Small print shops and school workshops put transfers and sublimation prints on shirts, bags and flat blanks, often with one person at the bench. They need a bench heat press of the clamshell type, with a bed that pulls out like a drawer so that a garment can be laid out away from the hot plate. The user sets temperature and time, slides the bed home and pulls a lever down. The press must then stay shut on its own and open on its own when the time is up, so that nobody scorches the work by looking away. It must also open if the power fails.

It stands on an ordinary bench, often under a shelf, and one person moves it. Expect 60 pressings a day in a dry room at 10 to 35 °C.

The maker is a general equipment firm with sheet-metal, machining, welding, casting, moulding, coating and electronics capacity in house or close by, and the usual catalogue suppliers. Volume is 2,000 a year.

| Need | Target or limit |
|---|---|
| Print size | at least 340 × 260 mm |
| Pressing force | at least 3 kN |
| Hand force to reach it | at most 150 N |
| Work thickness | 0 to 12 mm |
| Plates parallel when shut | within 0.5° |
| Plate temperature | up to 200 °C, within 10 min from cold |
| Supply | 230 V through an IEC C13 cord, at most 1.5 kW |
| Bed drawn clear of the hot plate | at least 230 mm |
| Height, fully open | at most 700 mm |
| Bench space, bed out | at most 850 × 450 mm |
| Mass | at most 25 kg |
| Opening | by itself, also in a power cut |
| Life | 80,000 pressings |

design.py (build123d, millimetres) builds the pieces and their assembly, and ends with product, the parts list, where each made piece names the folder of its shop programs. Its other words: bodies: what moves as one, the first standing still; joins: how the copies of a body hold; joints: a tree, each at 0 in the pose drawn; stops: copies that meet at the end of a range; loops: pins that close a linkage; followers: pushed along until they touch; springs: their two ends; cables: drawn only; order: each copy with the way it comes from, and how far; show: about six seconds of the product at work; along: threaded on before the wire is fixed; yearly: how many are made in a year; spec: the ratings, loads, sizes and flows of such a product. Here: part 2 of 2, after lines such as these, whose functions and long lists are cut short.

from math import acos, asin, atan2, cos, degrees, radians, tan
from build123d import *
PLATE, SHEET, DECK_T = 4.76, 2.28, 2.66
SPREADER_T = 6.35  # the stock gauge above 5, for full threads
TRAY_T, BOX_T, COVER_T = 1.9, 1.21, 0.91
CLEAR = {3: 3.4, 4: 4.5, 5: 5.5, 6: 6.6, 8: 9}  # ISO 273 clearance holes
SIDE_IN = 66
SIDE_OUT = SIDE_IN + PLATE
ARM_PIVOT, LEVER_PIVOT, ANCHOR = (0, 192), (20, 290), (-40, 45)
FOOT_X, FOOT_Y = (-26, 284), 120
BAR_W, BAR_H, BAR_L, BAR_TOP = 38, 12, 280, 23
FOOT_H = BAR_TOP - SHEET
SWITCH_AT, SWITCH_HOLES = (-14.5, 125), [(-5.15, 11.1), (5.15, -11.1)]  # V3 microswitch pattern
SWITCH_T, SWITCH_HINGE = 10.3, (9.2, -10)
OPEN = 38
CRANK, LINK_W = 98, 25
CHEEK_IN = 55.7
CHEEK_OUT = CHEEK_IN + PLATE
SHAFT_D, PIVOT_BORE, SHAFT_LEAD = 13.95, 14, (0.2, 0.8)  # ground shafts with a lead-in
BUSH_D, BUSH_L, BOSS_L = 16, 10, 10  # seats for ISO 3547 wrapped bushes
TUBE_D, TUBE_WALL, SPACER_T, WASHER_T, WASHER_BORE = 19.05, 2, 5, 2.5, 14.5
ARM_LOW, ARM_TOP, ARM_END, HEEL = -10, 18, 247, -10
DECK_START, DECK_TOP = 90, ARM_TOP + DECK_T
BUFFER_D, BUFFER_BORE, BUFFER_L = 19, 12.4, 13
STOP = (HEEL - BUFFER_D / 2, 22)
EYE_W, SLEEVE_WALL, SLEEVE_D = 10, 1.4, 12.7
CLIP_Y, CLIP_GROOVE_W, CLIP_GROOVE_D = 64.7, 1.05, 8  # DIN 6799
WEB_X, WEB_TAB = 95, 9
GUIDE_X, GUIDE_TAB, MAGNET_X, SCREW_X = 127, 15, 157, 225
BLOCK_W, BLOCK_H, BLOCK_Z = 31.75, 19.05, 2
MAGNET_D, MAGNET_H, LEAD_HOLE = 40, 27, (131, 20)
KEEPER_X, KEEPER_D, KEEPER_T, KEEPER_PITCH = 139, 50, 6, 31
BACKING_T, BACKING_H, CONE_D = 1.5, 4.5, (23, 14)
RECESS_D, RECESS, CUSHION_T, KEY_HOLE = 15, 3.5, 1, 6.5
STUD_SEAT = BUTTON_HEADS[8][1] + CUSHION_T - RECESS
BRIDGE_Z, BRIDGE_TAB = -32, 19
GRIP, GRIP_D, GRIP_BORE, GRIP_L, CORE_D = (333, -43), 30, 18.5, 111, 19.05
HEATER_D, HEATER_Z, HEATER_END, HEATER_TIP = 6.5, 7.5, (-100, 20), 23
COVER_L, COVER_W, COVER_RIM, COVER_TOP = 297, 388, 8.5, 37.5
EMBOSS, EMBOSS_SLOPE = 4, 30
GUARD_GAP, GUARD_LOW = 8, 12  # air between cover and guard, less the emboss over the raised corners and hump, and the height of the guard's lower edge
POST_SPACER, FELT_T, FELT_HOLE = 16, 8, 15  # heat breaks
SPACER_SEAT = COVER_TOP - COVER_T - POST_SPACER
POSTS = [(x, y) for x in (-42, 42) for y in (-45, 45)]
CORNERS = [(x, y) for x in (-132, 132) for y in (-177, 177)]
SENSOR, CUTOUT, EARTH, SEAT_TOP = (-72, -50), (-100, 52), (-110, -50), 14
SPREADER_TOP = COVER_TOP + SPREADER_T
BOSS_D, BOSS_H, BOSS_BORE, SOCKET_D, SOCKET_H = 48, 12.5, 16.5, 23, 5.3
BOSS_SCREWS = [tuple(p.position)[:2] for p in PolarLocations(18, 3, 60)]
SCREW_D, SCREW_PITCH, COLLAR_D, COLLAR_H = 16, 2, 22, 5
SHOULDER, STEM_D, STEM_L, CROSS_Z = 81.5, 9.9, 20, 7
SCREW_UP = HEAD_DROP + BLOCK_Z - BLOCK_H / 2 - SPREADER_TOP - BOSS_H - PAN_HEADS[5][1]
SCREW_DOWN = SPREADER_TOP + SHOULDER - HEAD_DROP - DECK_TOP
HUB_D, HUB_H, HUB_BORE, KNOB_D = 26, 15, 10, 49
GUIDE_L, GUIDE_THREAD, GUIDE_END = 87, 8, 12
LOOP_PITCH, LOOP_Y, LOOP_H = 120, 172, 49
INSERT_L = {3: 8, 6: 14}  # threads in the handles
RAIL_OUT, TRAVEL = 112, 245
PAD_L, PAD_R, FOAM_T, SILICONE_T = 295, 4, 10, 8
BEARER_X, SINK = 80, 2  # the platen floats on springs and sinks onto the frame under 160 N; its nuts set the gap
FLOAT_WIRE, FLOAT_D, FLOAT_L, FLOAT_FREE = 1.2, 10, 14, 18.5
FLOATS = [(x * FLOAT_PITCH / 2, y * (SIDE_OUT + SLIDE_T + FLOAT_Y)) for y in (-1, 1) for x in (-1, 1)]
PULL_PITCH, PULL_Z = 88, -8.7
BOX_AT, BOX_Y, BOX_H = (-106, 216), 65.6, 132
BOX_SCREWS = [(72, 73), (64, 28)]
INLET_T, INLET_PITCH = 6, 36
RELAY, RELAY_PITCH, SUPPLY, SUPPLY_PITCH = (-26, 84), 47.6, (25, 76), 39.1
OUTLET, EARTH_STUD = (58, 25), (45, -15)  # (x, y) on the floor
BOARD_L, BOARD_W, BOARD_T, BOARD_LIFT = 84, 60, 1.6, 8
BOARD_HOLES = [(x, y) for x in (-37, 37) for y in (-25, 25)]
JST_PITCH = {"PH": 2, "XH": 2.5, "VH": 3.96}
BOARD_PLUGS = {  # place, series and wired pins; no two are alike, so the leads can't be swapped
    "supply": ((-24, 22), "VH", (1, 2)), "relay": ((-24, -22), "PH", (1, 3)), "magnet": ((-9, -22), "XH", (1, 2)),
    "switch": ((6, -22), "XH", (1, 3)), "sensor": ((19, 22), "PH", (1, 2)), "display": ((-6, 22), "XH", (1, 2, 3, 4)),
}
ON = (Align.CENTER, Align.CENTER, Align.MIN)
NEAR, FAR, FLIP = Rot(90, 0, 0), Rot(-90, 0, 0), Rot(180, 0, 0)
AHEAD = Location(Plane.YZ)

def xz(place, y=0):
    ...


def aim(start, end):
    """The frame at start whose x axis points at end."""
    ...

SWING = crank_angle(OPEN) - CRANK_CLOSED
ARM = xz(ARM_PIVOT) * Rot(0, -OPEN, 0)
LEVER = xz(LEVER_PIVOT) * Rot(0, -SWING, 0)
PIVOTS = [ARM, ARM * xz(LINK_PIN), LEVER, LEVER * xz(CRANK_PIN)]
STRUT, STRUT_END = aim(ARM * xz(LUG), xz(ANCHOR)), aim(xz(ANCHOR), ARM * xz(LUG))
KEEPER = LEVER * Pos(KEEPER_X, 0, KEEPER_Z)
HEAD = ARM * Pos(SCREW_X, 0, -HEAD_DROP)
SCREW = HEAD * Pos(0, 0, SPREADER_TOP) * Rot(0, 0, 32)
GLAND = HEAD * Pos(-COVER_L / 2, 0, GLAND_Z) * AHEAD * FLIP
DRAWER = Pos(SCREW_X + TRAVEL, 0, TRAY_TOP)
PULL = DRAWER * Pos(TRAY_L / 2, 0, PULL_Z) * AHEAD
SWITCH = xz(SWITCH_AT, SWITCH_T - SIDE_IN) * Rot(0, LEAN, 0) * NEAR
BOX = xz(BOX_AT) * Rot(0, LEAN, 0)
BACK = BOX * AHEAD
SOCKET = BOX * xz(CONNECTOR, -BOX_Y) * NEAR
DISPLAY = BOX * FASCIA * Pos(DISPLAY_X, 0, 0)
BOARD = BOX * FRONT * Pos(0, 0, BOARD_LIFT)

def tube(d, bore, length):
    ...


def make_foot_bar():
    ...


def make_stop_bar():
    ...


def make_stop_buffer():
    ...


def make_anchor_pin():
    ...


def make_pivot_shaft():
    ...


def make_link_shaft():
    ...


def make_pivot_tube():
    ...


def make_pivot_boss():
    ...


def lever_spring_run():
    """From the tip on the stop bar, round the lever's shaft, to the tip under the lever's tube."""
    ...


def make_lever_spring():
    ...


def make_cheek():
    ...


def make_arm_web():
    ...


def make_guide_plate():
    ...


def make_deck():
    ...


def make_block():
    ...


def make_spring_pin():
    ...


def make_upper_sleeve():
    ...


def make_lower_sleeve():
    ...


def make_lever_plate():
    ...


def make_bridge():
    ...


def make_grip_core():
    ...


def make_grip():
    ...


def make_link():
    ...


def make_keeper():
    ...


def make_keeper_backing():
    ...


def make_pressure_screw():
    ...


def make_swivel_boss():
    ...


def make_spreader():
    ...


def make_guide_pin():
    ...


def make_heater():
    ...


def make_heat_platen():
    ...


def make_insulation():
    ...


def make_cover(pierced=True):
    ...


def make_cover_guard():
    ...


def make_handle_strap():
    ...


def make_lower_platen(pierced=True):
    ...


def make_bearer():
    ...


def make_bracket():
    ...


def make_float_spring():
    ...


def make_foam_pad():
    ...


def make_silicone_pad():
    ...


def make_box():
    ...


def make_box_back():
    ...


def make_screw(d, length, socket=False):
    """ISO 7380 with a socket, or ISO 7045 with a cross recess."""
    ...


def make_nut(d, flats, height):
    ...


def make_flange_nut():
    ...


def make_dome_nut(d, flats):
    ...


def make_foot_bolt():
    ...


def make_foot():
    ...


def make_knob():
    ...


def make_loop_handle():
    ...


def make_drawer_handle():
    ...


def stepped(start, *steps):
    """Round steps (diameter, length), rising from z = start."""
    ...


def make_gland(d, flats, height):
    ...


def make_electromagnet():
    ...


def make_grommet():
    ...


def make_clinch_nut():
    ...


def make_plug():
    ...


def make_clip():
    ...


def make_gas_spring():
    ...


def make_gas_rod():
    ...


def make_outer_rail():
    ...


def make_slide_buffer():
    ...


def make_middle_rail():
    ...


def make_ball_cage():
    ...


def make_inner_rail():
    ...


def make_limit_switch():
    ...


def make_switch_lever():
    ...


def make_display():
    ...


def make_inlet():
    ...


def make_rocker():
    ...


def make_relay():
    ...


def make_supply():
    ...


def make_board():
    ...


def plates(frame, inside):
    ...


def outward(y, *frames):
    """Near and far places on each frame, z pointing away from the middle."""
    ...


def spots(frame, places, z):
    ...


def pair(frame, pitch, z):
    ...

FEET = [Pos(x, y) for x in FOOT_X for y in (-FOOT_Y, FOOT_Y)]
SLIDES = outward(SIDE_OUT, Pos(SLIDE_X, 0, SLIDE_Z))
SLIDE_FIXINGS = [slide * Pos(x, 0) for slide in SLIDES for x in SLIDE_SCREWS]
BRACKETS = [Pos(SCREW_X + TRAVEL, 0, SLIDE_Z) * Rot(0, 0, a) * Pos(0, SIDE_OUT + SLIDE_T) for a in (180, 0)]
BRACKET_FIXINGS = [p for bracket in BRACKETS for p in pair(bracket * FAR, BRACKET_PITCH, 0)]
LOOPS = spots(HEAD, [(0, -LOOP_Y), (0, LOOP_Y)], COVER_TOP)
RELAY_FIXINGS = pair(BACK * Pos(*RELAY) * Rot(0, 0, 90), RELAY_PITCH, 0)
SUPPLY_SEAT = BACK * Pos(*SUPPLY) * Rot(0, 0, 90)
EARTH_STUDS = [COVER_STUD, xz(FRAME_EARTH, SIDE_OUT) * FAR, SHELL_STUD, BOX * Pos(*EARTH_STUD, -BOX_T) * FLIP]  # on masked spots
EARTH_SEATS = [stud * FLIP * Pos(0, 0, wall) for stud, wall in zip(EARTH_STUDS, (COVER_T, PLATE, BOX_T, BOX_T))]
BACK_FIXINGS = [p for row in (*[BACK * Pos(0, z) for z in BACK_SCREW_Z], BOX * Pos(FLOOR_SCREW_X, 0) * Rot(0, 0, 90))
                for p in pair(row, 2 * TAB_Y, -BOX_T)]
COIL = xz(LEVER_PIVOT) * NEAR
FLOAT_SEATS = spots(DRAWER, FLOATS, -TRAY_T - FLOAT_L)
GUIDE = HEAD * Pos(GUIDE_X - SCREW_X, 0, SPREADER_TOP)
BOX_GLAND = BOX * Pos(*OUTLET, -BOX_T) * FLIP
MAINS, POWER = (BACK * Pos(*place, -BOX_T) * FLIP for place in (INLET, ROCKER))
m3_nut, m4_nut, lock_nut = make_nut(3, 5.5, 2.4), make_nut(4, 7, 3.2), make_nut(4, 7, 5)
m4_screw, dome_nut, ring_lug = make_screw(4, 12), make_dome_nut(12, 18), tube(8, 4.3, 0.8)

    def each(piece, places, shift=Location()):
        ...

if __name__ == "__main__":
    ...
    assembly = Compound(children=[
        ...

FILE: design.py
        *each(make_foot_bar(), [Pos(x, 0, BAR_TOP) for x in FOOT_X]),  # Foot bar
        *each(make_foot(), FEET),  # Foot
        *each(make_foot_bolt(), FEET, Pos(0, 0, FOOT_H)),  # Foot bolt
        *each(make_dome_nut(5, 8), FEET, Pos(0, 0, BAR_TOP)),  # Foot nut

        ARM * xz(STOP) * NEAR * make_stop_bar(),  # Stop bar-1
        *each(make_stop_buffer(), outward((CHEEK_IN + CHEEK_OUT - BUFFER_L) / 2, ARM * xz(STOP))),  # Stop buffer
        *each(make_screw(8, 16, True), outward(SIDE_OUT, ARM * xz(STOP))),  # Stop screw
        xz(ANCHOR) * FAR * make_anchor_pin(),  # Anchor pin-1
        *each(make_lower_sleeve(), outward(EYE_W / 2 + 0.3, xz(ANCHOR))),  # Lower sleeve
        xz(ANCHOR, CLIP_Y) * Rot(0, 180, 0) * FAR * make_clip(),  # Clip-1
        SWITCH * make_limit_switch(),  # Limit switch-1
        SWITCH * make_switch_lever(),  # Switch lever-1
        *each(make_screw(3, 20), spots(SWITCH, SWITCH_HOLES, SWITCH_T + PLATE)),  # Switch screw
        *each(make_nut(3, 5.5, 4), spots(SWITCH, SWITCH_HOLES, 0), FLIP),  # Switch nut

        *each(make_pivot_shaft(), PIVOTS[::2], NEAR),  # Pivot shaft
        *each(make_link_shaft(), PIVOTS[1::2], NEAR),  # Link shaft
        *each(make_pivot_tube(), PIVOTS[:2] + PIVOTS[3:], Pos(0, CHEEK_IN) * NEAR),  # Pivot tube
        *each(make_pivot_boss(), outward(CHEEK_IN - BOSS_L, LEVER)),  # Pivot boss
        *each(tube(BUSH_D + 0.04, PIVOT_BORE, BUSH_L), outward(CHEEK_OUT - BUSH_L, *PIVOTS)),  # Pivot bush
        COIL * make_lever_spring(),  # Lever spring-1
        *each(tube(LINK_W, WASHER_BORE, SPACER_T), outward((CHEEK_OUT + SIDE_IN - SPACER_T) / 2, *PIVOTS)),  # Thrust spacer
        *each(dome_nut, outward(SIDE_OUT, *PIVOTS[::2])),  # Pivot nut
        *each(make_link(), plates(aim(PIVOTS[3], PIVOTS[1]), SIDE_IN)),  # Link
        *each(tube(LINK_W, WASHER_BORE, WASHER_T), outward(SIDE_OUT, *PIVOTS[1::2])),  # Link washer
        *each(dome_nut, outward(SIDE_OUT + WASHER_T, *PIVOTS[1::2])),  # Link nut
        *each(make_cheek(), plates(ARM, CHEEK_IN)),  # Cheek
        ARM * Pos(WEB_X, 0, ARM_TOP) * AHEAD * make_arm_web(),  # Arm web-1
        ARM * Pos(GUIDE_X, 0, ARM_LOW) * make_guide_plate(),  # Guide plate-1
        ARM * make_deck(),  # Deck-1
        ARM * Pos(SCREW_X, 0, BLOCK_Z) * make_block(),  # Block-1
        ARM * Pos(MAGNET_X, 0, DECK_TOP) * make_electromagnet(),  # Electromagnet-1
        ARM * Pos(MAGNET_X, 0, ARM_TOP) * FLIP * make_screw(5, 10),  # Magnet screw-1
        ARM * Pos(*LEAD_HOLE, ARM_TOP) * make_grommet(),  # Grommet-1
        STRUT * NEAR * make_spring_pin(),  # Spring pin-1
        *each(make_upper_sleeve(), outward(EYE_W / 2 + 0.3, STRUT)),  # Upper sleeve
        *each(make_screw(6, 16, True), outward(CHEEK_OUT, STRUT)),  # Lug screw
        STRUT * make_gas_spring(),  # Gas spring-1
        STRUT_END * make_gas_rod(),  # Gas rod-1

        *each(make_lever_plate(), plates(LEVER, CHEEK_IN)),  # Lever plate
        LEVER * Pos(KEEPER_X, 0, BRIDGE_Z) * make_bridge(),  # Bridge-1
        LEVER * xz(GRIP) * NEAR * make_grip_core(),  # Grip core-1
        LEVER * xz(GRIP, GRIP_L / 2) * NEAR * make_grip(),  # Grip-1
        *each(make_screw(8, 20, True), outward(CHEEK_OUT, LEVER * xz(GRIP))),  # Grip screw
        KEEPER * make_keeper(),  # Keeper-1
        KEEPER * Pos(0, 0, KEEPER_T) * make_keeper_backing(),  # Keeper backing-1
        KEEPER * Pos(0, 0, KEEPER_T - RECESS) * tube(14, 5.8, CUSHION_T),  # Keeper cushion-1
        KEEPER * Pos(0, 0, KEEPER_T + STUD_SEAT) * FLIP * make_screw(8, 25, True),  # Keeper stud-1
        *each(make_screw(4, 6, True), pair(KEEPER, KEEPER_PITCH, KEEPER_T + BACKING_T)),  # Keeper screw
        LEVER * Pos(KEEPER_X, 0, BRIDGE_Z - PLATE / 2) * FLIP * make_nut(8, 13, 4),  # Keeper jam nut-1
        LEVER * Pos(KEEPER_X, 0, BRIDGE_Z + PLATE / 2) * make_nut(8, 13, 6.8),  # Keeper nut-1

        SCREW * make_pressure_screw(),  # Pressure screw-1
        SCREW * Pos(0, 0, SHOULDER) * make_knob(),  # Knob-1
        SCREW * Pos(0, -HUB_D / 2 - 0.1, SHOULDER + CROSS_Z) * NEAR * make_screw(3, 25),  # Knob screw-1
        HEAD * Pos(0, 0, SPREADER_TOP) * make_swivel_boss(),  # Swivel boss-1
        *each(make_screw(5, 18), spots(HEAD, BOSS_SCREWS, SPREADER_TOP + BOSS_H)),  # Boss screw
        HEAD * Pos(0, 0, COVER_TOP) * make_spreader(),  # Spreader-1
        *each(make_screw(6, 30), spots(HEAD, POSTS, SPREADER_TOP)),  # Spreader screw
        GUIDE * Pos(0, 0, -6) * make_guide_pin(),  # Guide pin-1
        GUIDE * make_nut(8, 13, 4),  # Guide nut-1
        HEAD * make_heat_platen(),  # Heat platen-1
        HEAD * make_heater(),  # Heater-1
        HEAD * Pos(*SENSOR, SEAT_TOP) * stepped(-6, (4, 6), (8, 4), (4, 6)),  # Thermocouple-1
        HEAD * Pos(*CUTOUT, SEAT_TOP) * stepped(-6, (4, 6), (16, 12)),  # Thermal fuse-1
        HEAD * Pos(*EARTH, SEAT_TOP) * ring_lug,  # Earth lug-1
        HEAD * Pos(*EARTH, SEAT_TOP + 0.8) * tube(9, 4.3, 1),  # Earth washer-1
        HEAD * Pos(*EARTH, SEAT_TOP + 1.8) * make_screw(4, 8),  # Earth screw-1
        *each(make_insulation(), [HEAD * Pos(0, 0, -i * FELT_T) for i in (2, 1)], Pos(0, 0, COVER_TOP - COVER_T)),  # Insulation
        *each(tube(14, 9.5, POST_SPACER), spots(HEAD, POSTS, SPACER_SEAT)),  # Post spacer
        *each(tube(12, 8.5, POST_SPACER + EMBOSS), spots(HEAD, CORNERS, SPACER_SEAT)),  # Corner spacer
        HEAD * make_cover(),  # Cover-1
        *each(stepped(-30, (5, 30), (14, 14)), spots(HEAD, CORNERS, COVER_TOP + EMBOSS)),  # Thumb screw
        *each(tube(12, CLEAR[6], GUARD_GAP), [p for loop in LOOPS for p in pair(loop, LOOP_PITCH, 0)]),  # Guard spacer
        HEAD * Pos(0, 0, COVER_TOP + GUARD_GAP) * make_cover_guard(),  # Cover guard-1
        HEAD * Pos(110, 0, COVER_TOP + GUARD_GAP + COVER_T) * Box(40, 60, 0.3, align=ON),  # Warning label-1
        *each(make_loop_handle(), LOOPS, Pos(0, 0, GUARD_GAP + COVER_T)),  # Loop handle
        *each(make_handle_strap(), LOOPS, Pos(0, 0, -COVER_T - DECK_T)),  # Handle strap
        *each(make_screw(6, 25), [p for loop in LOOPS for p in pair(loop, LOOP_PITCH, -COVER_T - DECK_T)], FLIP),  # Loop screw
        GLAND * make_gland(16, 18, 16),  # Head gland-1
        GLAND * Pos(0, 0, -COVER_T) * FLIP * make_nut(16, 19, 3),  # Head gland nut-1

        *each(make_outer_rail(), SLIDES),  # Outer rail
        *each(make_slide_buffer(), SLIDES),  # Slide buffer
        *each(make_middle_rail(), SLIDES, Pos(RAIL_OUT, 0)),  # Middle rail
        *each(make_ball_cage(), SLIDES, Pos(RAIL_OUT, 0)),  # Ball cage
        *each(make_inner_rail(), SLIDES, Pos(TRAVEL, 0)),  # Inner rail
        *each(m4_screw, SLIDE_FIXINGS, Pos(0, 0, 1.2)),  # Slide screw
        *each(lock_nut, SLIDE_FIXINGS, Pos(0, 0, -PLATE) * FLIP),  # Slide nut
        DRAWER * make_lower_platen(),  # Lower platen-1
        *each(make_bearer(), pair(DRAWER, 2 * BEARER_X, 0), AHEAD),  # Bearer
        *each(make_bracket(), BRACKETS),  # Bracket
        *each(Cylinder(5 / 2, 25, align=ON), spots(DRAWER, FLOATS, 0), FLIP),  # Float stud
        *each(make_float_spring(), FLOAT_SEATS),  # Float spring
        *each(make_nut(5, 8, 6.2), FLOAT_SEATS, Pos(0, 0, -SHEET) * FLIP),  # Float nut
        *each(make_screw(4, 8), BRACKET_FIXINGS, Pos(0, 0, -1.2) * FLIP),  # Bracket screw
        *each(make_flange_nut(), BRACKET_FIXINGS, Pos(0, 0, SHEET)),  # Bracket nut
        PULL * make_drawer_handle(),  # Drawer handle-1
        *each(make_screw(3, 8), pair(PULL, PULL_PITCH, -TRAY_T), FLIP),  # Handle screw
        DRAWER * make_foam_pad(),  # Foam pad-1
        DRAWER * Pos(0, 0, FOAM_T) * make_silicone_pad(),  # Silicone pad-1

        BOX * make_box(),  # Box-1
        *each(make_clinch_nut(), outward(BOX_Y - BOX_T, *[BOX * xz(p) for p in BOX_SCREWS]), FLIP),  # Clinch nut
        *each(make_screw(6, 12), outward(SIDE_OUT, *[BOX * xz(p) for p in BOX_SCREWS])),  # Box screw
        DISPLAY * make_display(),  # Display-1
        SOCKET * stepped(-10, (16, 10), (19, 2), (15, 6)),  # Head socket-1
        SOCKET * Pos(0, 0, -BOX_T) * FLIP * make_nut(16, 19, 3),  # Socket nut-1
        SOCKET * make_plug(),  # Head plug-1
        *each(tube(4.2, 3, BOARD_LIFT), spots(BOARD, BOARD_HOLES, -BOARD_LIFT)),  # Standoff
        BOARD * make_board(),  # Board-1
        *each(make_screw(3, 8), spots(BOARD, BOARD_HOLES, BOARD_T)),  # Board screw
        BOX * make_box_back(),  # Box back-1
        *each(make_screw(3.9, 9.5), BACK_FIXINGS, FLIP),  # Back screw
        MAINS * make_inlet(),  # Inlet-1
        *each(make_screw(3, 12), pair(MAINS, INLET_PITCH, INLET_T)),  # Inlet screw
        *each(m3_nut, pair(MAINS, INLET_PITCH, -BOX_T), FLIP),  # Inlet nut
        POWER * make_rocker(),  # Power switch-1
        BACK * Pos(*RELAY) * make_relay(),  # Relay-1
        SUPPLY_SEAT * make_supply(),  # Power supply-1
        *each(make_screw(3, 5), pair(SUPPLY_SEAT, SUPPLY_PITCH, -BOX_T), FLIP),  # Supply screw
        *each(make_screw(4, 10), RELAY_FIXINGS, Pos(0, 0, -BOX_T) * FLIP),  # Relay screw
        *each(m4_nut, RELAY_FIXINGS, Pos(0, 0, 3)),  # Relay nut
        *each(m4_screw, EARTH_STUDS),  # Earth stud
        *each(ring_lug, EARTH_SEATS),  # Earth lug

        *each(make_flange_nut(), EARTH_SEATS, Pos(0, 0, 0.8)),  # Earth nut
        BOX_GLAND * make_gland(12, 15, 22),  # Box gland-1
        BOX * Pos(*OUTLET) * make_nut(12, 18, 6),  # Box gland nut-1
    ])


def n(name, *numbers):
    return [f"{name}-{i}" for i in numbers]


def all_of(count, *names):
    return [f"{name}-{i + 1}" for name in names for i in range(count)]


def at(frame, x=0, y=0, z=0):
    return list((frame * Pos(x, y, z)).position)


def way(frame, x=0, y=0, z=1):
    return list(Vector(at(frame, x, y, z)) - frame.position)


def made(material, finish, *names, **more):
    return {name: {"folder": name.lower().replace(" ", "_"), "material": material, "finish": finish, **more} for name in names}


def bought(unit, finish, *names, **more):
    return {name: {"bought": unit, "finish": finish, **more} for name in names}


def thread(male, d, pitch, start, end, x=0):
    return [{"male": male, "d": d, "pitch": pitch, "from": [x, 0, start], "to": [x, 0, end]}]


def two_threads(d, pitch, depth, apart):
    return [t for side in (-1, 1) for t in thread(False, d, pitch, 0, depth, side * apart / 2)]


def joined(kind, firsts, seconds):
    return [[a, b, kind] for a in firsts for b in seconds]


def hinge(name, on, frame, **more):
    return {"name": name, "type": "hinge", "on": on, "moves": name, "at": at(frame), "axis": Y, **more}


def slide(name, on, frame, **more):
    return hinge(name, on, frame, type="slide", axis=way(frame, *X), **more)


def put(copies, source=None, travel=40, **more):
    step = {"put": [copies] if isinstance(copies, str) else copies, **more}
    return step | {"from": source, "travel": travel} if source else step


def from_sides(name, *numbers, travel=30):
    """Odd copies from the near side, even ones from the far side."""
    return [put(n(name, *numbers[::2]), NEG_Y, travel), put(n(name, *numbers[1::2]), Y, travel)]


def group(name, source, travel, *steps):
    return [{"group": name, "steps": list(steps)}, put("@" + name, source, travel)]


def earthed(i):
    inside = way(EARTH_SEATS[i - 1])
    return [put(f"Earth stud-{i}", way(EARTH_STUDS[i - 1])), put(f"Earth lug-{i + 1}", inside, 20), put(f"Earth nut-{i}", inside, 20)]


def rails_in(i):
    """Brings the middle rail's window over the slide's middle screw."""
    return {f"{name}-{i}": [-82, 0, 0] for name in ("Middle rail", "Ball cage", "Inner rail")}


def wire(colour, d, *points, insulation="silicone"):
    return {"d": d, "finish": f"{colour} {insulation}", "through": list(points)}


def lead(colour, start, end, *between, d=2.6, body="frame"):
    """A wire from terminal to terminal; z points out of each."""
    insulation = "PTFE" if body == "head" else "silicone"  # the head cable's cores bear 260 C, and its copper is nickel-plated
    return wire(colour, d, via(start, (0, 0, 0), Z, body), *between, via(end, (0, 0, 0), NEG_Z, body), insulation=insulation)


def board_pad(plug, core):
    place, series, pins = BOARD_PLUGS[plug]
    return BOARD * Pos(*place, BOARD_T) * Pos(JST_PITCH[series] * (pins[core] - 1), 0)


def via(frame, place, heading, body="frame"):
    return [body, at(frame, *place), way(frame, *heading)]


X, Y, Z, NEG_X, NEG_Y, NEG_Z = [1, 0, 0], [0, 1, 0], [0, 0, 1], [-1, 0, 0], [0, -1, 0], [0, 0, -1]
UP, DOWN = way(ARM), way(ARM, z=-1)
INTO_BOX, BEHIND_BOX = way(BACK), way(BACK, z=-1)
WHITE, PINK, ZINC = "#f2f2f2 paint", "#f9a3ad paint", "zinc steel"
S235, S355, DC01, TURNED = "mild steel S235", "structural steel S355", "steel DC01", "free-cutting steel 11SMnPb30"
SLIDE, GAS = "ball slide 250 x 45, three rails, hold-in detent", "gas spring 22/10, 700 N, 30 stroke, 145 between 3/8 inch eyes, oil-damped extension"
FOOT = "rubber suction foot 50 with M5 stud on a steel plate"
MICROSWITCH = "V3 microswitch with long lever, 5 A"
DRAWER_IN = {"near rail": -RAIL_OUT, "far rail": -RAIL_OUT, "drawer": RAIL_OUT - TRAVEL}
SCREW_IN, SCREW_OUT = -360 * SCREW_DOWN / SCREW_PITCH, 360 * SCREW_UP / SCREW_PITCH

# Terminals
INLET_L, INLET_N, INLET_E = spots(MAINS * FLIP, [(7, -9), (-7, 3), (0, 7)], 20)
POWER_IN, POWER_OUT = pair(POWER * FLIP, 6, 17.1)
RELAY_IN, RELAY_OUT, *RELAY_DRIVE = spots(BACK * Pos(*RELAY), [(14, -22), (-14, -22), (14, 16), (-14, 16)], 23)
SUPPLY_L, SUPPLY_N, SUPPLY_E, *SUPPLY_OUT = spots(BACK * Pos(*SUPPLY), [(7.6 * i, -26) for i in range(-2, 3)], 28)
HEAD_E = SOCKET * FLIP * Pos(0, 0, 10)  # the middle contact; an empty way on each side parts the sensor's pair from the mains
HEAD_L, HEAD_N, _, *HEAD_SENSE, _ = [HEAD_E * pin for pin in PolarLocations(4.5, 6, 140)]
FUSE_IN, FUSE_OUT = [HEAD * Pos(*CUTOUT, SEAT_TOP + 9) * Rot(0, 0, a) * AHEAD * Pos(0, 0, 8) for a in (180, 270)]
HEATER_L, HEATER_N = [HEAD * Pos(HEATER_END[0], side * HEATER_END[1], HEATER_TIP + 4) * Rot(0, 0, a) * AHEAD * Pos(0, 0, 1.5)
                      for side, a in ((1, 90), (-1, 180))]
CORES = [GLAND * FLIP * core * Pos(0, 0, 16) for core in PolarLocations(2.2, 4)]
COVER_E, FRAME_E, SHELL_E, BOX_EARTH = [seat * Pos(0, 4, 0.8) for seat in EARTH_SEATS]
PLATEN_E = HEAD * Pos(*EARTH, SEAT_TOP + 1.4) * AHEAD * FLIP * Pos(0, 0, 4)
THROUGH_GLAND = [via(BOX_GLAND, (0, 0, z), Z) for z in (-10, 23)]
STANDARD = {
    "Foot nut": "DIN1587 M5", "Stop screw": "ISO7380 M8x16", "Clip": "DIN6799 8",
    "Switch screw": "ISO7045 M3x20", "Switch nut": "ISO10511 M3",
    "Magnet screw": "ISO7045 M5x10", "Lug screw": "ISO7380 M6x16", "Grip screw": "ISO7380 M8x20",
    "Keeper stud": "ISO7380 M8x25", "Keeper screw": "ISO7380 M4x6", "Keeper nut": "ISO4032 M8", "Keeper jam nut": "ISO4035 M8",
    "Knob screw": "ISO7045 M3x25", "Boss screw": "ISO7045 M5x18", "Spreader screw": "ISO7045 M6x30",
    "Guide nut": "ISO4035 M8", "Earth screw": "ISO7045 M4x8", "Loop screw": "ISO7045 M6x25",
    "Slide screw": "ISO7045 M4x12", "Slide nut": "ISO10511 M4", "Bracket screw": "ISO7045 M4x8", "Supply screw": "ISO7045 M3x5",
    "Handle screw": "ISO7045 M3x8", "Clinch nut": "CLINCH M6", "Box screw": "ISO7045 M6x12",
    "Standoff": "STANDOFF M3x8", "Board screw": "ISO7045 M3x8", "Back screw": "TAPPING 3.9x9.5",
    "Inlet screw": "ISO7045 M3x12", "Inlet nut": "ISO4032 M3",
    "Relay screw": "ISO7045 M4x10", "Relay nut": "ISO4032 M4", "Earth stud": "ISO7045 M4x12",
    "Float stud": "STUD M5x25", "Float nut": "ISO7040 M5", "Box gland nut": "ISO4035 M12x1.5",
}

product = {
    "name": "Auto-open clamshell heat press with drawer",
    "yearly": 2000,
    "pieces": {
        **made(S355, WHITE, "Side plate", "Far side plate", "Cheek", "Lever plate", "Bridge"),
        **made(S355, WHITE, "Spreader", threads=thread(False, GUIDE_THREAD, 1.25, 0, SPREADER_T, GUIDE_X - SCREW_X)),
        **made(S235, WHITE, "Cross plate", "Foot bar", "Pivot tube", "Pivot boss", "Arm web", "Guide plate", "Deck", "Block"),
        **made(S355, PINK, "Link"),
        **made(S235, PINK, "Bearer", "Bracket"),
        **made(DC01, PINK, "Cover", "Cover guard", "Lower platen", "Box", "Box back"),
        **made("steel C45", ZINC, "Pivot shaft", "Link shaft"),
        **made("alloy steel 42CrMo4", ZINC, "Anchor pin", "Spring pin"),
        **made("alloy steel 42CrMo4", ZINC, "Pressure screw"),  # tempered bar: set too tight, the head lands on its rear edge and pries at the screw
        **made("spring steel", "blackened steel", "Lever spring", "Float spring"),
        **made("TPU", "black rubber", "Stop buffer"),
        **made(TURNED, ZINC, "Stop bar", "Swivel boss", "Keeper", "Keeper backing"),
        **made(TURNED, ZINC, "Guide pin", threads=thread(True, GUIDE_THREAD, 1.25, 0, GUIDE_END)),
        **made(S355, ZINC, "Handle strap"),
        **made("aluminium 6061-T6", "aluminium", "Upper sleeve", "Lower sleeve", "Grip core"),
        **made("aluminium A380", "#d5d5cf paint", "Heat platen"),
        **made("foam", "black foam", "Grip"),
        **made("foam", "#e9ecdc foam", "Foam pad"),  # rebonded foam
        **made("silicone", "#b5341c plastic", "Silicone pad"),  # silicone sponge
        **made("felt", "white felt", "Insulation"),  # needled E-glass felt that bears 550 C, never wool or polyester
        **made("FR4", "green plastic", "Board"),
        **{name: {"bought": size, "finish": ZINC} for name, size in STANDARD.items()},
        **bought("brass cable gland M16x1.5", "brass", "Head gland", material="brass", grams=25, threads=thread(True, 16, 1.5, 0, -8)),
        **bought("gland lock nut M16x1.5", "brass", "Head gland nut", material="brass", threads=thread(False, 16, 1.5, 0, 3)),
        **bought("GLAND M12", "black plastic", "Box gland"),
        **bought("SWITCH rocker", "black plastic", "Power switch"),
        **bought("DIN1587 M12", "chrome", "Pivot nut", "Link nut"),
        **bought("serrated flange nut DIN 6923 M4", ZINC, "Bracket nut", "Earth nut", material="steel", threads=thread(False, 4, 0.7, 0, 4.5)),
        **bought("nylon washer 14.5 x 25 x 2.5", "black plastic", "Link washer", material="PA6"),
        **bought("nylon spacer washer 14.5 x 25 x 5", "black plastic", "Thrust spacer", material="PA6"),
        **bought("steatite spacer 9.5 x 14 x 16", "white ceramic", "Post spacer", material="ceramic", grams=4),
        **bought("steatite spacer 8.5 x 12 x 20", "white ceramic", "Corner spacer", material="ceramic", grams=3),
        **bought("steatite spacer 6.6 x 12 x 8", "white ceramic", "Guard spacer", material="ceramic", grams=2),
        **bought("self-adhesive hot-surface warning label 40 x 60", "#f6c700 plastic", "Warning label", grams=1),
        **bought("cable grommet 4.5 x 8", "black rubber", "Grommet", material="rubber"),
        **bought("rubber washer 5.8 x 14 x 1", "black rubber", "Keeper cushion", material="rubber"),
        **bought("nickel-plated high-temperature ring terminal M4", ZINC, "Earth lug", material="copper"),
        **bought("stainless conical spring washer DIN 6796 M4", "stainless steel", "Earth washer", material="stainless steel 304"),
        **bought("PTFE-lined steel-backed plain bush 14 x 16 x 10, ISO 3547", "bronze", "Pivot bush", material="bronze", grams=4),
        **bought("steel thumb screw M5x30 with black phenolic head 14 x 14", "blackened steel", "Thumb screw", threads=thread(True, 5, 0.8, 0, -30)),
        **bought("bakelite lobed knob 49, bore 10 with cross hole", "black plastic", "Knob", material="bakelite"),
        **bought("bakelite bow handle 120 with M6 brass inserts", "black plastic", "Loop handle", material="bakelite", threads=two_threads(6, 1, INSERT_L[6], LOOP_PITCH)),
        **bought("bakelite pull 88 with M3 brass inserts", "black plastic", "Drawer handle", material="bakelite", threads=two_threads(3, 0.5, INSERT_L[3], PULL_PITCH)),
        **bought(FOOT, "black rubber", "Foot", material="rubber"),
        **bought(FOOT, ZINC, "Foot bolt", material="steel", threads=thread(True, 5, 0.8, 0, 7.5)),
        **bought(SLIDE, "black paint", "Outer rail", "Middle rail", "Inner rail", material="steel"),
        **bought(SLIDE, ZINC, "Ball cage", material="steel"),
        **bought(SLIDE, "white plastic", "Slide buffer", material="TPE"),
        **bought(GAS, "black paint", "Gas spring", material="steel", grams=90),
        **bought(GAS, "chrome", "Gas rod", material="steel", grams=40),
        **bought(MICROSWITCH, "black plastic", "Limit switch", grams=7),
        **bought(MICROSWITCH, "stainless steel", "Switch lever", grams=1),
        **bought("holding electromagnet 40 x 27, 12 V 5.3 W, 550 N", "chrome", "Electromagnet", material="steel", grams=210, threads=thread(False, 5, 0.8, 0, 10)),
        **bought("tubular heater 230 V 1300 W with aluminium chaplets", "stainless steel", "Heater", material="stainless steel 304", grams=250),
        **bought("type K thermocouple, insulated junction, M4 stud", "stainless steel", "Thermocouple", grams=3, threads=thread(True, 4, 0.7, 0, -6)),
        **bought("ceramic thermal fuse 260 C 250 V 10 A, M4 stud", "white ceramic", "Thermal fuse", grams=8, threads=thread(True, 4, 0.7, 0, -6)),
        **bought("serial touch display 3.5 inch 12 V 1 W", "#4a4c58 plastic", "Display", grams=80),
        **bought("6+PE circular panel socket M16, 250 V 10 A, leading earth, 5 contacts fitted", "chrome", "Head socket", grams=12, threads=thread(True, 16, 1, 0, -10) + thread(True, 15, 1, 2, 8)),
        **bought("panel nut M16x1", "chrome", "Socket nut", grams=3, threads=thread(False, 16, 1, 0, 3)),
        **bought("6+PE circular cable plug, 250 V 10 A, 5 contacts fitted", "chrome", "Head plug", grams=18, threads=thread(False, 15, 1, 2, 8)),
        **bought("IEC 60320 C14 mains inlet with 10 A fuse", "black plastic", "Inlet", grams=20),
        **bought("solid-state relay 230 V 25 A", "black plastic", "Relay", grams=100),
        **bought("enclosed power supply 230 V to 12 V 15 W, overload protected", "aluminium", "Power supply", grams=130,
                 threads=two_threads(3, 0.5, 5, SUPPLY_PITCH)),
    },
    "bodies": {
        "frame": ["Side plate-1"],
        # The link shafts float: they turn in the bushes, which rub less than the links' bores
        "arm": all_of(2, "Cheek", "Pivot tube", "Upper sleeve", "Lug screw", "Link washer", "Link nut") + all_of(4, "Pivot bush")
        + ["Link shaft-1"] + n("Thrust spacer", 3, 4)
        + all_of(1, "Arm web", "Guide plate", "Deck", "Block", "Electromagnet", "Magnet screw", "Grommet", "Spring pin"),
        # Two nuts lock the stud to the bridge; the keeper hangs on its head and rocks on the cushion to seat flat
        "lever": all_of(2, "Lever plate", "Pivot boss", "Grip screw", "Keeper screw") + ["Pivot tube-3"] + n("Pivot bush", 5, 6, 7, 8)
        + ["Link shaft-2"] + n("Thrust spacer", 7, 8) + n("Link washer", 3, 4) + n("Link nut", 3, 4)
        + all_of(1, "Bridge", "Grip core", "Grip", "Keeper", "Keeper backing", "Keeper stud", "Keeper cushion",
                 "Keeper nut", "Keeper jam nut"),
        "near link": ["Link-1"],
        "far link": ["Link-2"],
        "strut": ["Gas spring-1"],
        "rod": ["Gas rod-1"],
        "switch": ["Switch lever-1"],
        "screw": all_of(1, "Pressure screw", "Knob", "Knob screw"),
        "head": all_of(1, "Heat platen", "Heater", "Thermocouple", "Thermal fuse", "Earth screw", "Earth washer", "Earth stud", "Earth nut",
                       "Cover", "Cover guard", "Warning label", "Head gland", "Head gland nut", "Spreader", "Swivel boss", "Guide pin", "Guide nut")
        + all_of(2, "Insulation", "Loop handle", "Handle strap", "Earth lug") + all_of(3, "Boss screw") + all_of(4, "Post spacer", "Corner spacer")
        + all_of(4, "Spreader screw", "Thumb screw", "Loop screw", "Guard spacer"),
        "near rail": ["Middle rail-1", "Ball cage-1"],
        "far rail": ["Middle rail-2", "Ball cage-2"],
        "drawer": all_of(2, "Inner rail", "Bracket") + all_of(4, "Bracket screw", "Bracket nut", "Float spring"),
        "table": all_of(1, "Lower platen", "Drawer handle", "Foam pad", "Silicone pad")
        + all_of(2, "Bearer", "Handle screw") + all_of(4, "Float stud", "Float nut"),
    },
    "joins": [
        *joined("weld", all_of(1, "Side plate", "Far side plate"), all_of(2, "Cross plate", "Foot bar")),  # MIG
        *joined("weld", n("Cheek", 1, 2), n("Pivot tube", 1, 2) + all_of(1, "Arm web", "Guide plate", "Block", "Deck")),
        *joined("weld", n("Lever plate", 1, 2), ["Pivot tube-3", "Bridge-1"]),
        *[[f"Lever plate-{i}", f"Pivot boss-{i}", "weld"] for i in (1, 2)],
        *joined("weld", ["Lower platen-1"], all_of(2, "Bearer")),
        *[[bush, plate, "press"] for bush, plate in zip(all_of(8, "Pivot bush"), 2 * all_of(2, "Cheek") + 2 * all_of(2, "Lever plate"))],
        *joined("press", all_of(2, "Stop buffer"), ["Stop bar-1"]),
        *joined("press", all_of(4, "Float stud"), ["Lower platen-1"]),  # self-clinched before the platen is coated
        ["Heat platen-1", "Heater-1", "overmould"],  # cast in
        *joined("press", all_of(4, "Clinch nut", "Standoff"), ["Box-1"]),  # self-clinched before the box is coated
        ["Grip-1", "Grip core-1", "press"],
        ["Foam pad-1", "Lower platen-1", "glue"],
        ["Silicone pad-1", "Foam pad-1", "rests"],
        ["Display-1", "Box-1", "glue"],  # adhesive tape under its bezel
        ["Warning label-1", "Cover guard-1", "glue"],
        ["Power switch-1", "Box back-1", "snap"],
    ],
    "joints": [
        # The gas spring holds the press open with 7 Nm to spare at the lever; closed, the powered magnet holds the keeper
        hinge("lever", "frame", LEVER, range=[0, SWING], after=DRAWER_IN, holds_by=["Gas spring-1", "Gas rod-1"]),
        hinge("arm", "frame", ARM),
        hinge("near link", "lever", PIVOTS[3] * Pos(0, -SIDE_IN, 0)),
        hinge("far link", "lever", PIVOTS[3] * Pos(0, SIDE_IN, 0)),
        hinge("strut", "arm", STRUT),
        slide("rod", "strut", STRUT),
        hinge("switch", "frame", SWITCH * Pos(*SWITCH_HINGE), range=[-12, 0]),
        {"name": "pressure", "type": "screw", "on": "arm", "moves": "screw", "at": at(SCREW), "axis": UP,
         "pitch": SCREW_PITCH, "range": [SCREW_IN, SCREW_OUT]},  # the thread locks itself
        # The head also rocks a little on the screw's collar
        {"name": "swivel", "type": "hinge", "on": "screw", "moves": "head", "at": at(SCREW), "axis": UP},
        # The drawer drags both middle rails along, in either order
        slide("near rail", "frame", SLIDES[0], range=[-RAIL_OUT, 0]),
        slide("drawer", "near rail", SLIDES[0], range=[RAIL_OUT - TRAVEL, 0]),
        slide("far rail", "frame", SLIDES[1], range=[-RAIL_OUT, 0], after={"drawer": RAIL_OUT - TRAVEL}),
        hinge("table", "drawer", FLOAT_SEATS[0], type="slide", axis=Z, range=[-SINK, 0], after=DRAWER_IN),
    ],
    "loops": [
        {"between": ["near link", "arm"], "at": at(PIVOTS[1], y=-SIDE_IN), "axis": Y},
        {"between": ["far link", "arm"], "at": at(PIVOTS[1], y=SIDE_IN), "axis": Y},
        {"between": ["rod", "frame"], "at": at(STRUT_END), "axis": Y},
        {"between": ["arm", "head"], "type": "slot", "at": at(ARM, GUIDE_X, 0, ARM_LOW + PLATE / 2), "axis": way(ARM, *X), "along": UP},
    ],
    # The keeper lands before the toggle is straight: the links then push 7.7 off the lever's pivot,
    # and the bushes' friction takes under 3 of that, so the press opens when the magnet lets go.
    "stops": [
        {"joint": "lever", "at": 0, "between": ["Cheek-1", "Stop buffer-1"]},
        {"joint": "lever", "at": SWING, "between": ["Keeper-1", "Electromagnet-1"]},
        {"joint": "pressure", "at": SCREW_IN, "between": ["Knob-1", "Deck-1"]},
        {"joint": "pressure", "at": SCREW_OUT, "between": ["Boss screw-1", "Block-1"]},
        {"joint": "table", "at": 0, "between": ["Float nut-1", "Bracket-1"]},
        {"joint": "table", "at": -SINK, "between": ["Bearer-1", "Side plate-1"]},
    ],
    "springs": [
        {"copy": "Lever spring-1", "from": ["frame", at(COIL, *lever_spring_run() @ 0)], "to": ["lever", at(COIL, *lever_spring_run() @ 1)]},
        *[{"copy": f"Float spring-{i}", "from": ["drawer", at(seat)], "to": ["table", at(seat, z=FLOAT_L)]} for i, seat in enumerate(FLOAT_SEATS, 1)],
    ],
    "followers": [{"joint": "switch", "between": ["Switch lever-1", "Cheek-1"], "toward": 1}],

    "cables": [
        wire("black", 8, via(SOCKET, (0, 0, 31), Z), via(Pos(), (-55, -118, 222), (0.45, 0, -1)),
             via(Pos(), (14, -108, 169), (1, 0.5, -0.05)), via(Pos(), (62, -60, 173), (0.2, 1, 0)),
             via(GLAND, (0, 0, 18), NEG_Z, "head"), via(GLAND, (0, 0, -16), NEG_Z, "head")),
        lead("brown", INLET_L, POWER_IN), lead("brown", POWER_OUT, RELAY_IN), lead("brown", POWER_OUT, SUPPLY_L),
        lead("brown", RELAY_OUT, HEAD_L), lead("blue", INLET_N, SUPPLY_N), lead("blue", INLET_N, HEAD_N),
        lead("green", INLET_E, BOX_EARTH), lead("green", BOX_EARTH, HEAD_E), lead("green", BOX_EARTH, SUPPLY_E),
        lead("green", BOX_EARTH, SHELL_E), lead("green", BOX_EARTH, FRAME_E, *THROUGH_GLAND),
        lead("green", SUPPLY_E, SUPPLY_OUT[1], d=1.4),  # the 12 V circuit is earthed
        lead("brown", CORES[0], FUSE_IN, body="head"), lead("brown", FUSE_OUT, HEATER_L, body="head"),
        lead("blue", CORES[2], HEATER_N, body="head"),
        lead("green", CORES[1], PLATEN_E, body="head"), lead("green", CORES[1], COVER_E, body="head"),
        # The thermocouple's two wires lie in one sleeve
        lead("white", CORES[3], HEAD * Pos(*SENSOR, SEAT_TOP + 8) * FAR * Pos(0, 0, 2), via(HEAD, (-85, -4, 24), (1, -0.5, 0), "head"), body="head"),
        *[lead(colour, ends[i], board_pad(plug, i), d=d) for i, colour in enumerate(("red", "black"))
          for plug, ends, d in (("supply", SUPPLY_OUT, 1.8), ("relay", RELAY_DRIVE, 1.4))],
        # Type K extension wire, so that the cold junction lies on the board
        *[lead(colour, HEAD_SENSE[i], board_pad("sensor", i), d=1.4) for i, colour in enumerate(("yellow", "red"))],
        *[lead("grey", DISPLAY * FLIP * Pos(10, 2.5 * i, 9), board_pad("display", i), d=1.2) for i in range(4)],
        *[lead("black", board_pad("switch", i), SWITCH * Pos(8 * i - 4, -14, 5) * NEAR, *THROUGH_GLAND,
               via(Pos(), (-40, -25, 125), (0.2, -0.7, -1)), via(Pos(), (-24, -54, 94), (1, -1, 0)), d=1.6) for i in (0, 1)],
        *[wire("black", 1.6, via(board_pad("magnet", i), (0, 0, 0), Z), *THROUGH_GLAND, via(Pos(), (-15, 19 + 2 * i, 190), Z),
               via(ARM, (5, 19 + 2 * i, 13), X, "arm"),
               via(ARM, (WEB_X, 19 + 2 * i, ARM_LOW), X, "arm"),
               *[via(ARM * Pos(*LEAD_HOLE), (0, 1.7 * i - 0.85, z), Z, "arm") for z in (ARM_TOP - 4, DECK_TOP + 3)],
               via(ARM, (MAGNET_X - 16, 11 + 2 * i, DECK_TOP + 10), X, "arm")) for i in (0, 1)],
    ],
    "order": [  # the linkage's, magnet's, keeper's, knob's and swivel's screws and nuts go in with thread locker
        put("Side plate-1"), put(n("Cross plate", 1, 2), Y), put("Far side plate-1", Y), put(n("Foot bar", 1, 2), NEG_Z),
        *earthed(2),
        put(["Limit switch-1", "Switch lever-1"], Y), put(n("Switch screw", 1, 2), NEG_Y), put(n("Switch nut", 1, 2), Y),
        *[put([f"{name}-{i}" for name in ("Outer rail", "Slide buffer", "Middle rail", "Ball cage", "Inner rail")], side)
          for i, side in ((1, NEG_Y), (2, Y))],
        put(n("Slide screw", 1, 3), NEG_Y), put(n("Slide screw", 4, 6), Y),
        put("Slide screw-2", NEG_Y, aside=rails_in(1)), put("Slide screw-5", Y, aside=rails_in(2)),
        put(n("Slide nut", 1, 2, 3), Y), put(n("Slide nut", 4, 5, 6), NEG_Y),
        *[put([f"Foot-{i}", f"Foot bolt-{i}"], NEG_Z) for i in (1, 2, 3, 4)], put(all_of(4, "Foot nut"), Z),
        *group("arm", way(ARM, *X), 150,
               put("Cheek-1"), put(n("Pivot tube", 1, 2) + all_of(1, "Arm web", "Guide plate", "Block"), Y), put("Cheek-2", Y), put("Deck-1", UP),
               *from_sides("Pivot bush", 1, 2, 3, 4), put("Grommet-1", UP), put("Electromagnet-1", UP), put("Magnet screw-1", DOWN),
               *group("strut", way(STRUT, *X), 40,
                      put("Spring pin-1"), put(["Gas spring-1", "Gas rod-1"], Y, 70), *from_sides("Upper sleeve", 1, 2, travel=60)),
               *from_sides("Lug screw", 1, 2)),
        put(n("Thrust spacer", 1, 2), NEG_X, 70), put("Pivot shaft-1", NEG_Y, 170), *from_sides("Pivot nut", 1, 2),
        put(n("Lower sleeve", 1, 2), X), put("Anchor pin-1", Y, 150), put("Clip-1", X),
        *group("stop", NEG_X, 40, put("Stop bar-1"), *from_sides("Stop buffer", 1, 2)), *from_sides("Stop screw", 1, 2),

        *group("lever", way(LEVER, 1, 0, -0.4), 130,
               put("Lever plate-1"), put(all_of(1, "Pivot boss", "Bridge") + ["Pivot tube-3"], Y),
               *group("far plate", Y, 40, put("Lever plate-2"), put("Pivot boss-2", NEG_Y)),
               *from_sides("Pivot bush", 5, 6, 7, 8),
               *group("grip", Z, 40, put("Grip core-1"), put("Grip-1", Y, 120)), *from_sides("Grip screw", 1, 2),
               *group("keeper", way(LEVER, z=-1), 40,
                      put("Keeper-1"), put("Keeper cushion-1", way(LEVER)), put("Keeper stud-1", way(LEVER)),
                      put("Keeper backing-1", way(LEVER)), put(n("Keeper screw", 1, 2), way(LEVER)),
                      put("Keeper jam nut-1", way(LEVER))),
               put("Keeper nut-1", way(LEVER))),
        put("Lever spring-1", [1, 0, 1], 130),  # slid in under the lever's tube once the lever stands in the frame; the shaft then traps it
        put(n("Thrust spacer", 5, 6), Z), put("Pivot shaft-2", NEG_Y, 170), *from_sides("Pivot nut", 3, 4),
        put(n("Link shaft", 1, 2), NEG_Y, 170), *from_sides("Thrust spacer", 3, 4, 7, 8), *from_sides("Link", 1, 2),
        *from_sides("Link washer", 1, 2, 3, 4), *from_sides("Link nut", 1, 2, 3, 4),
        *group("head", DOWN, 85,
               put("Heater-1"), put("Heat platen-1", DOWN),  # cast round the heater
               put(all_of(1, "Thermocouple", "Thermal fuse", "Earth lug"), UP),
               put("Earth washer-1", UP), put("Earth screw-1", UP),
               put(all_of(4, "Post spacer", "Corner spacer"), UP), put("Insulation-1", UP), put("Insulation-2", UP),
               *group("cover", UP, 50,
                      put("Cover-1"), put(all_of(4, "Guard spacer"), UP), put("Cover guard-1", UP), put("Warning label-1", UP),
                      put(n("Loop handle", 1, 2), UP), put(n("Handle strap", 1, 2), DOWN),
                      put(all_of(4, "Loop screw"), DOWN), *earthed(1),
                      put("Head gland-1", way(GLAND)), put("Head gland nut-1", way(GLAND, z=-1))),
               put(all_of(4, "Thumb screw"), UP), put("Spreader-1", UP), put(all_of(4, "Spreader screw"), UP),
               *group("guide", UP, 20, put("Guide pin-1"), put("Guide nut-1", DOWN)),
               put("Pressure screw-1", UP), put("Swivel boss-1", UP, 110), put(all_of(3, "Boss screw"), UP)),
        put("Knob-1", UP), put("Knob screw-1", way(SCREW, *NEG_Y)),
        *group("drawer", Z, 60,
               put("Lower platen-1"), put(all_of(2, "Bearer"), NEG_Z), put(all_of(4, "Float stud"), Z),
               put("Drawer handle-1", X), put(n("Handle screw", 1, 2), NEG_X, 20),
               put(all_of(4, "Float spring"), NEG_Z), put(all_of(2, "Bracket"), NEG_Z), put(all_of(4, "Float nut"), NEG_Z)),
        put(n("Bracket screw", 1, 2), Y), put(n("Bracket screw", 3, 4), NEG_Y),
        put(n("Bracket nut", 1, 2), NEG_Y), put(n("Bracket nut", 3, 4), Y), put("Foam pad-1", Z), put("Silicone pad-1", Z),
        *group("box", BEHIND_BOX, 80,
               put("Box-1"), put(n("Clinch nut", 1, 3), Y), put(n("Clinch nut", 2, 4), NEG_Y),
               put(all_of(4, "Standoff"), way(BOARD, z=-1)), put("Board-1", BEHIND_BOX, 100), put(all_of(4, "Board screw"), way(BOARD), 15),
               put("Display-1", way(DISPLAY)), put("Head socket-1", NEG_Y), put("Socket nut-1", Y, 15), *earthed(3)),
        *from_sides("Box screw", 1, 2, 3, 4),
        *group("back", BEHIND_BOX, 90,  # the frame's and arm's wires are led in before it is shut
               put("Box back-1"), put(["Inlet-1", "Power switch-1"], BEHIND_BOX), put(n("Inlet screw", 1, 2), BEHIND_BOX),
               put(n("Inlet nut", 1, 2), INTO_BOX), put(["Relay-1", "Power supply-1"], INTO_BOX),
               put(all_of(2, "Relay screw", "Supply screw"), BEHIND_BOX), put(all_of(2, "Relay nut"), INTO_BOX),
               put("Box gland-1", way(BOX, z=-1)), put("Box gland nut-1", way(BOX)), *earthed(4)),
        put(all_of(4, "Back screw"), BEHIND_BOX), put(n("Back screw", 5, 6), way(BOX, z=-1)), put("Head plug-1", NEG_Y),
    ],
    "spec": {
        "volts": 230, "watts": 1300, "hot": {"Heater-1": 220},
        "work": [{"drive": "lever", "by": "arm", "out": "arm", "travel": OPEN, "newtons": 3400 * SCREW_X}],
        "loads": [{"joint": "lever", "newtons": 300}, {"on": "Lower platen-1", "newtons": 3400, "way": NEG_Z},
                  {"on": "Heat platen-1", "newtons": 3400, "way": UP}],
    },
    "show": [
        {"move": DRAWER_IN, "seconds": 1.2}, {"move": {"lever": SWING - 5}, "seconds": 1.2},
        {"move": {"lever": SWING, "table": -SINK}, "seconds": 0.4}, {"move": {"lever": SWING}, "seconds": 1},
        {"move": {"lever": 0, "table": 0}, "seconds": 1.2},
        {"move": dict.fromkeys(DRAWER_IN, 0), "seconds": 1.2},
    ],
}
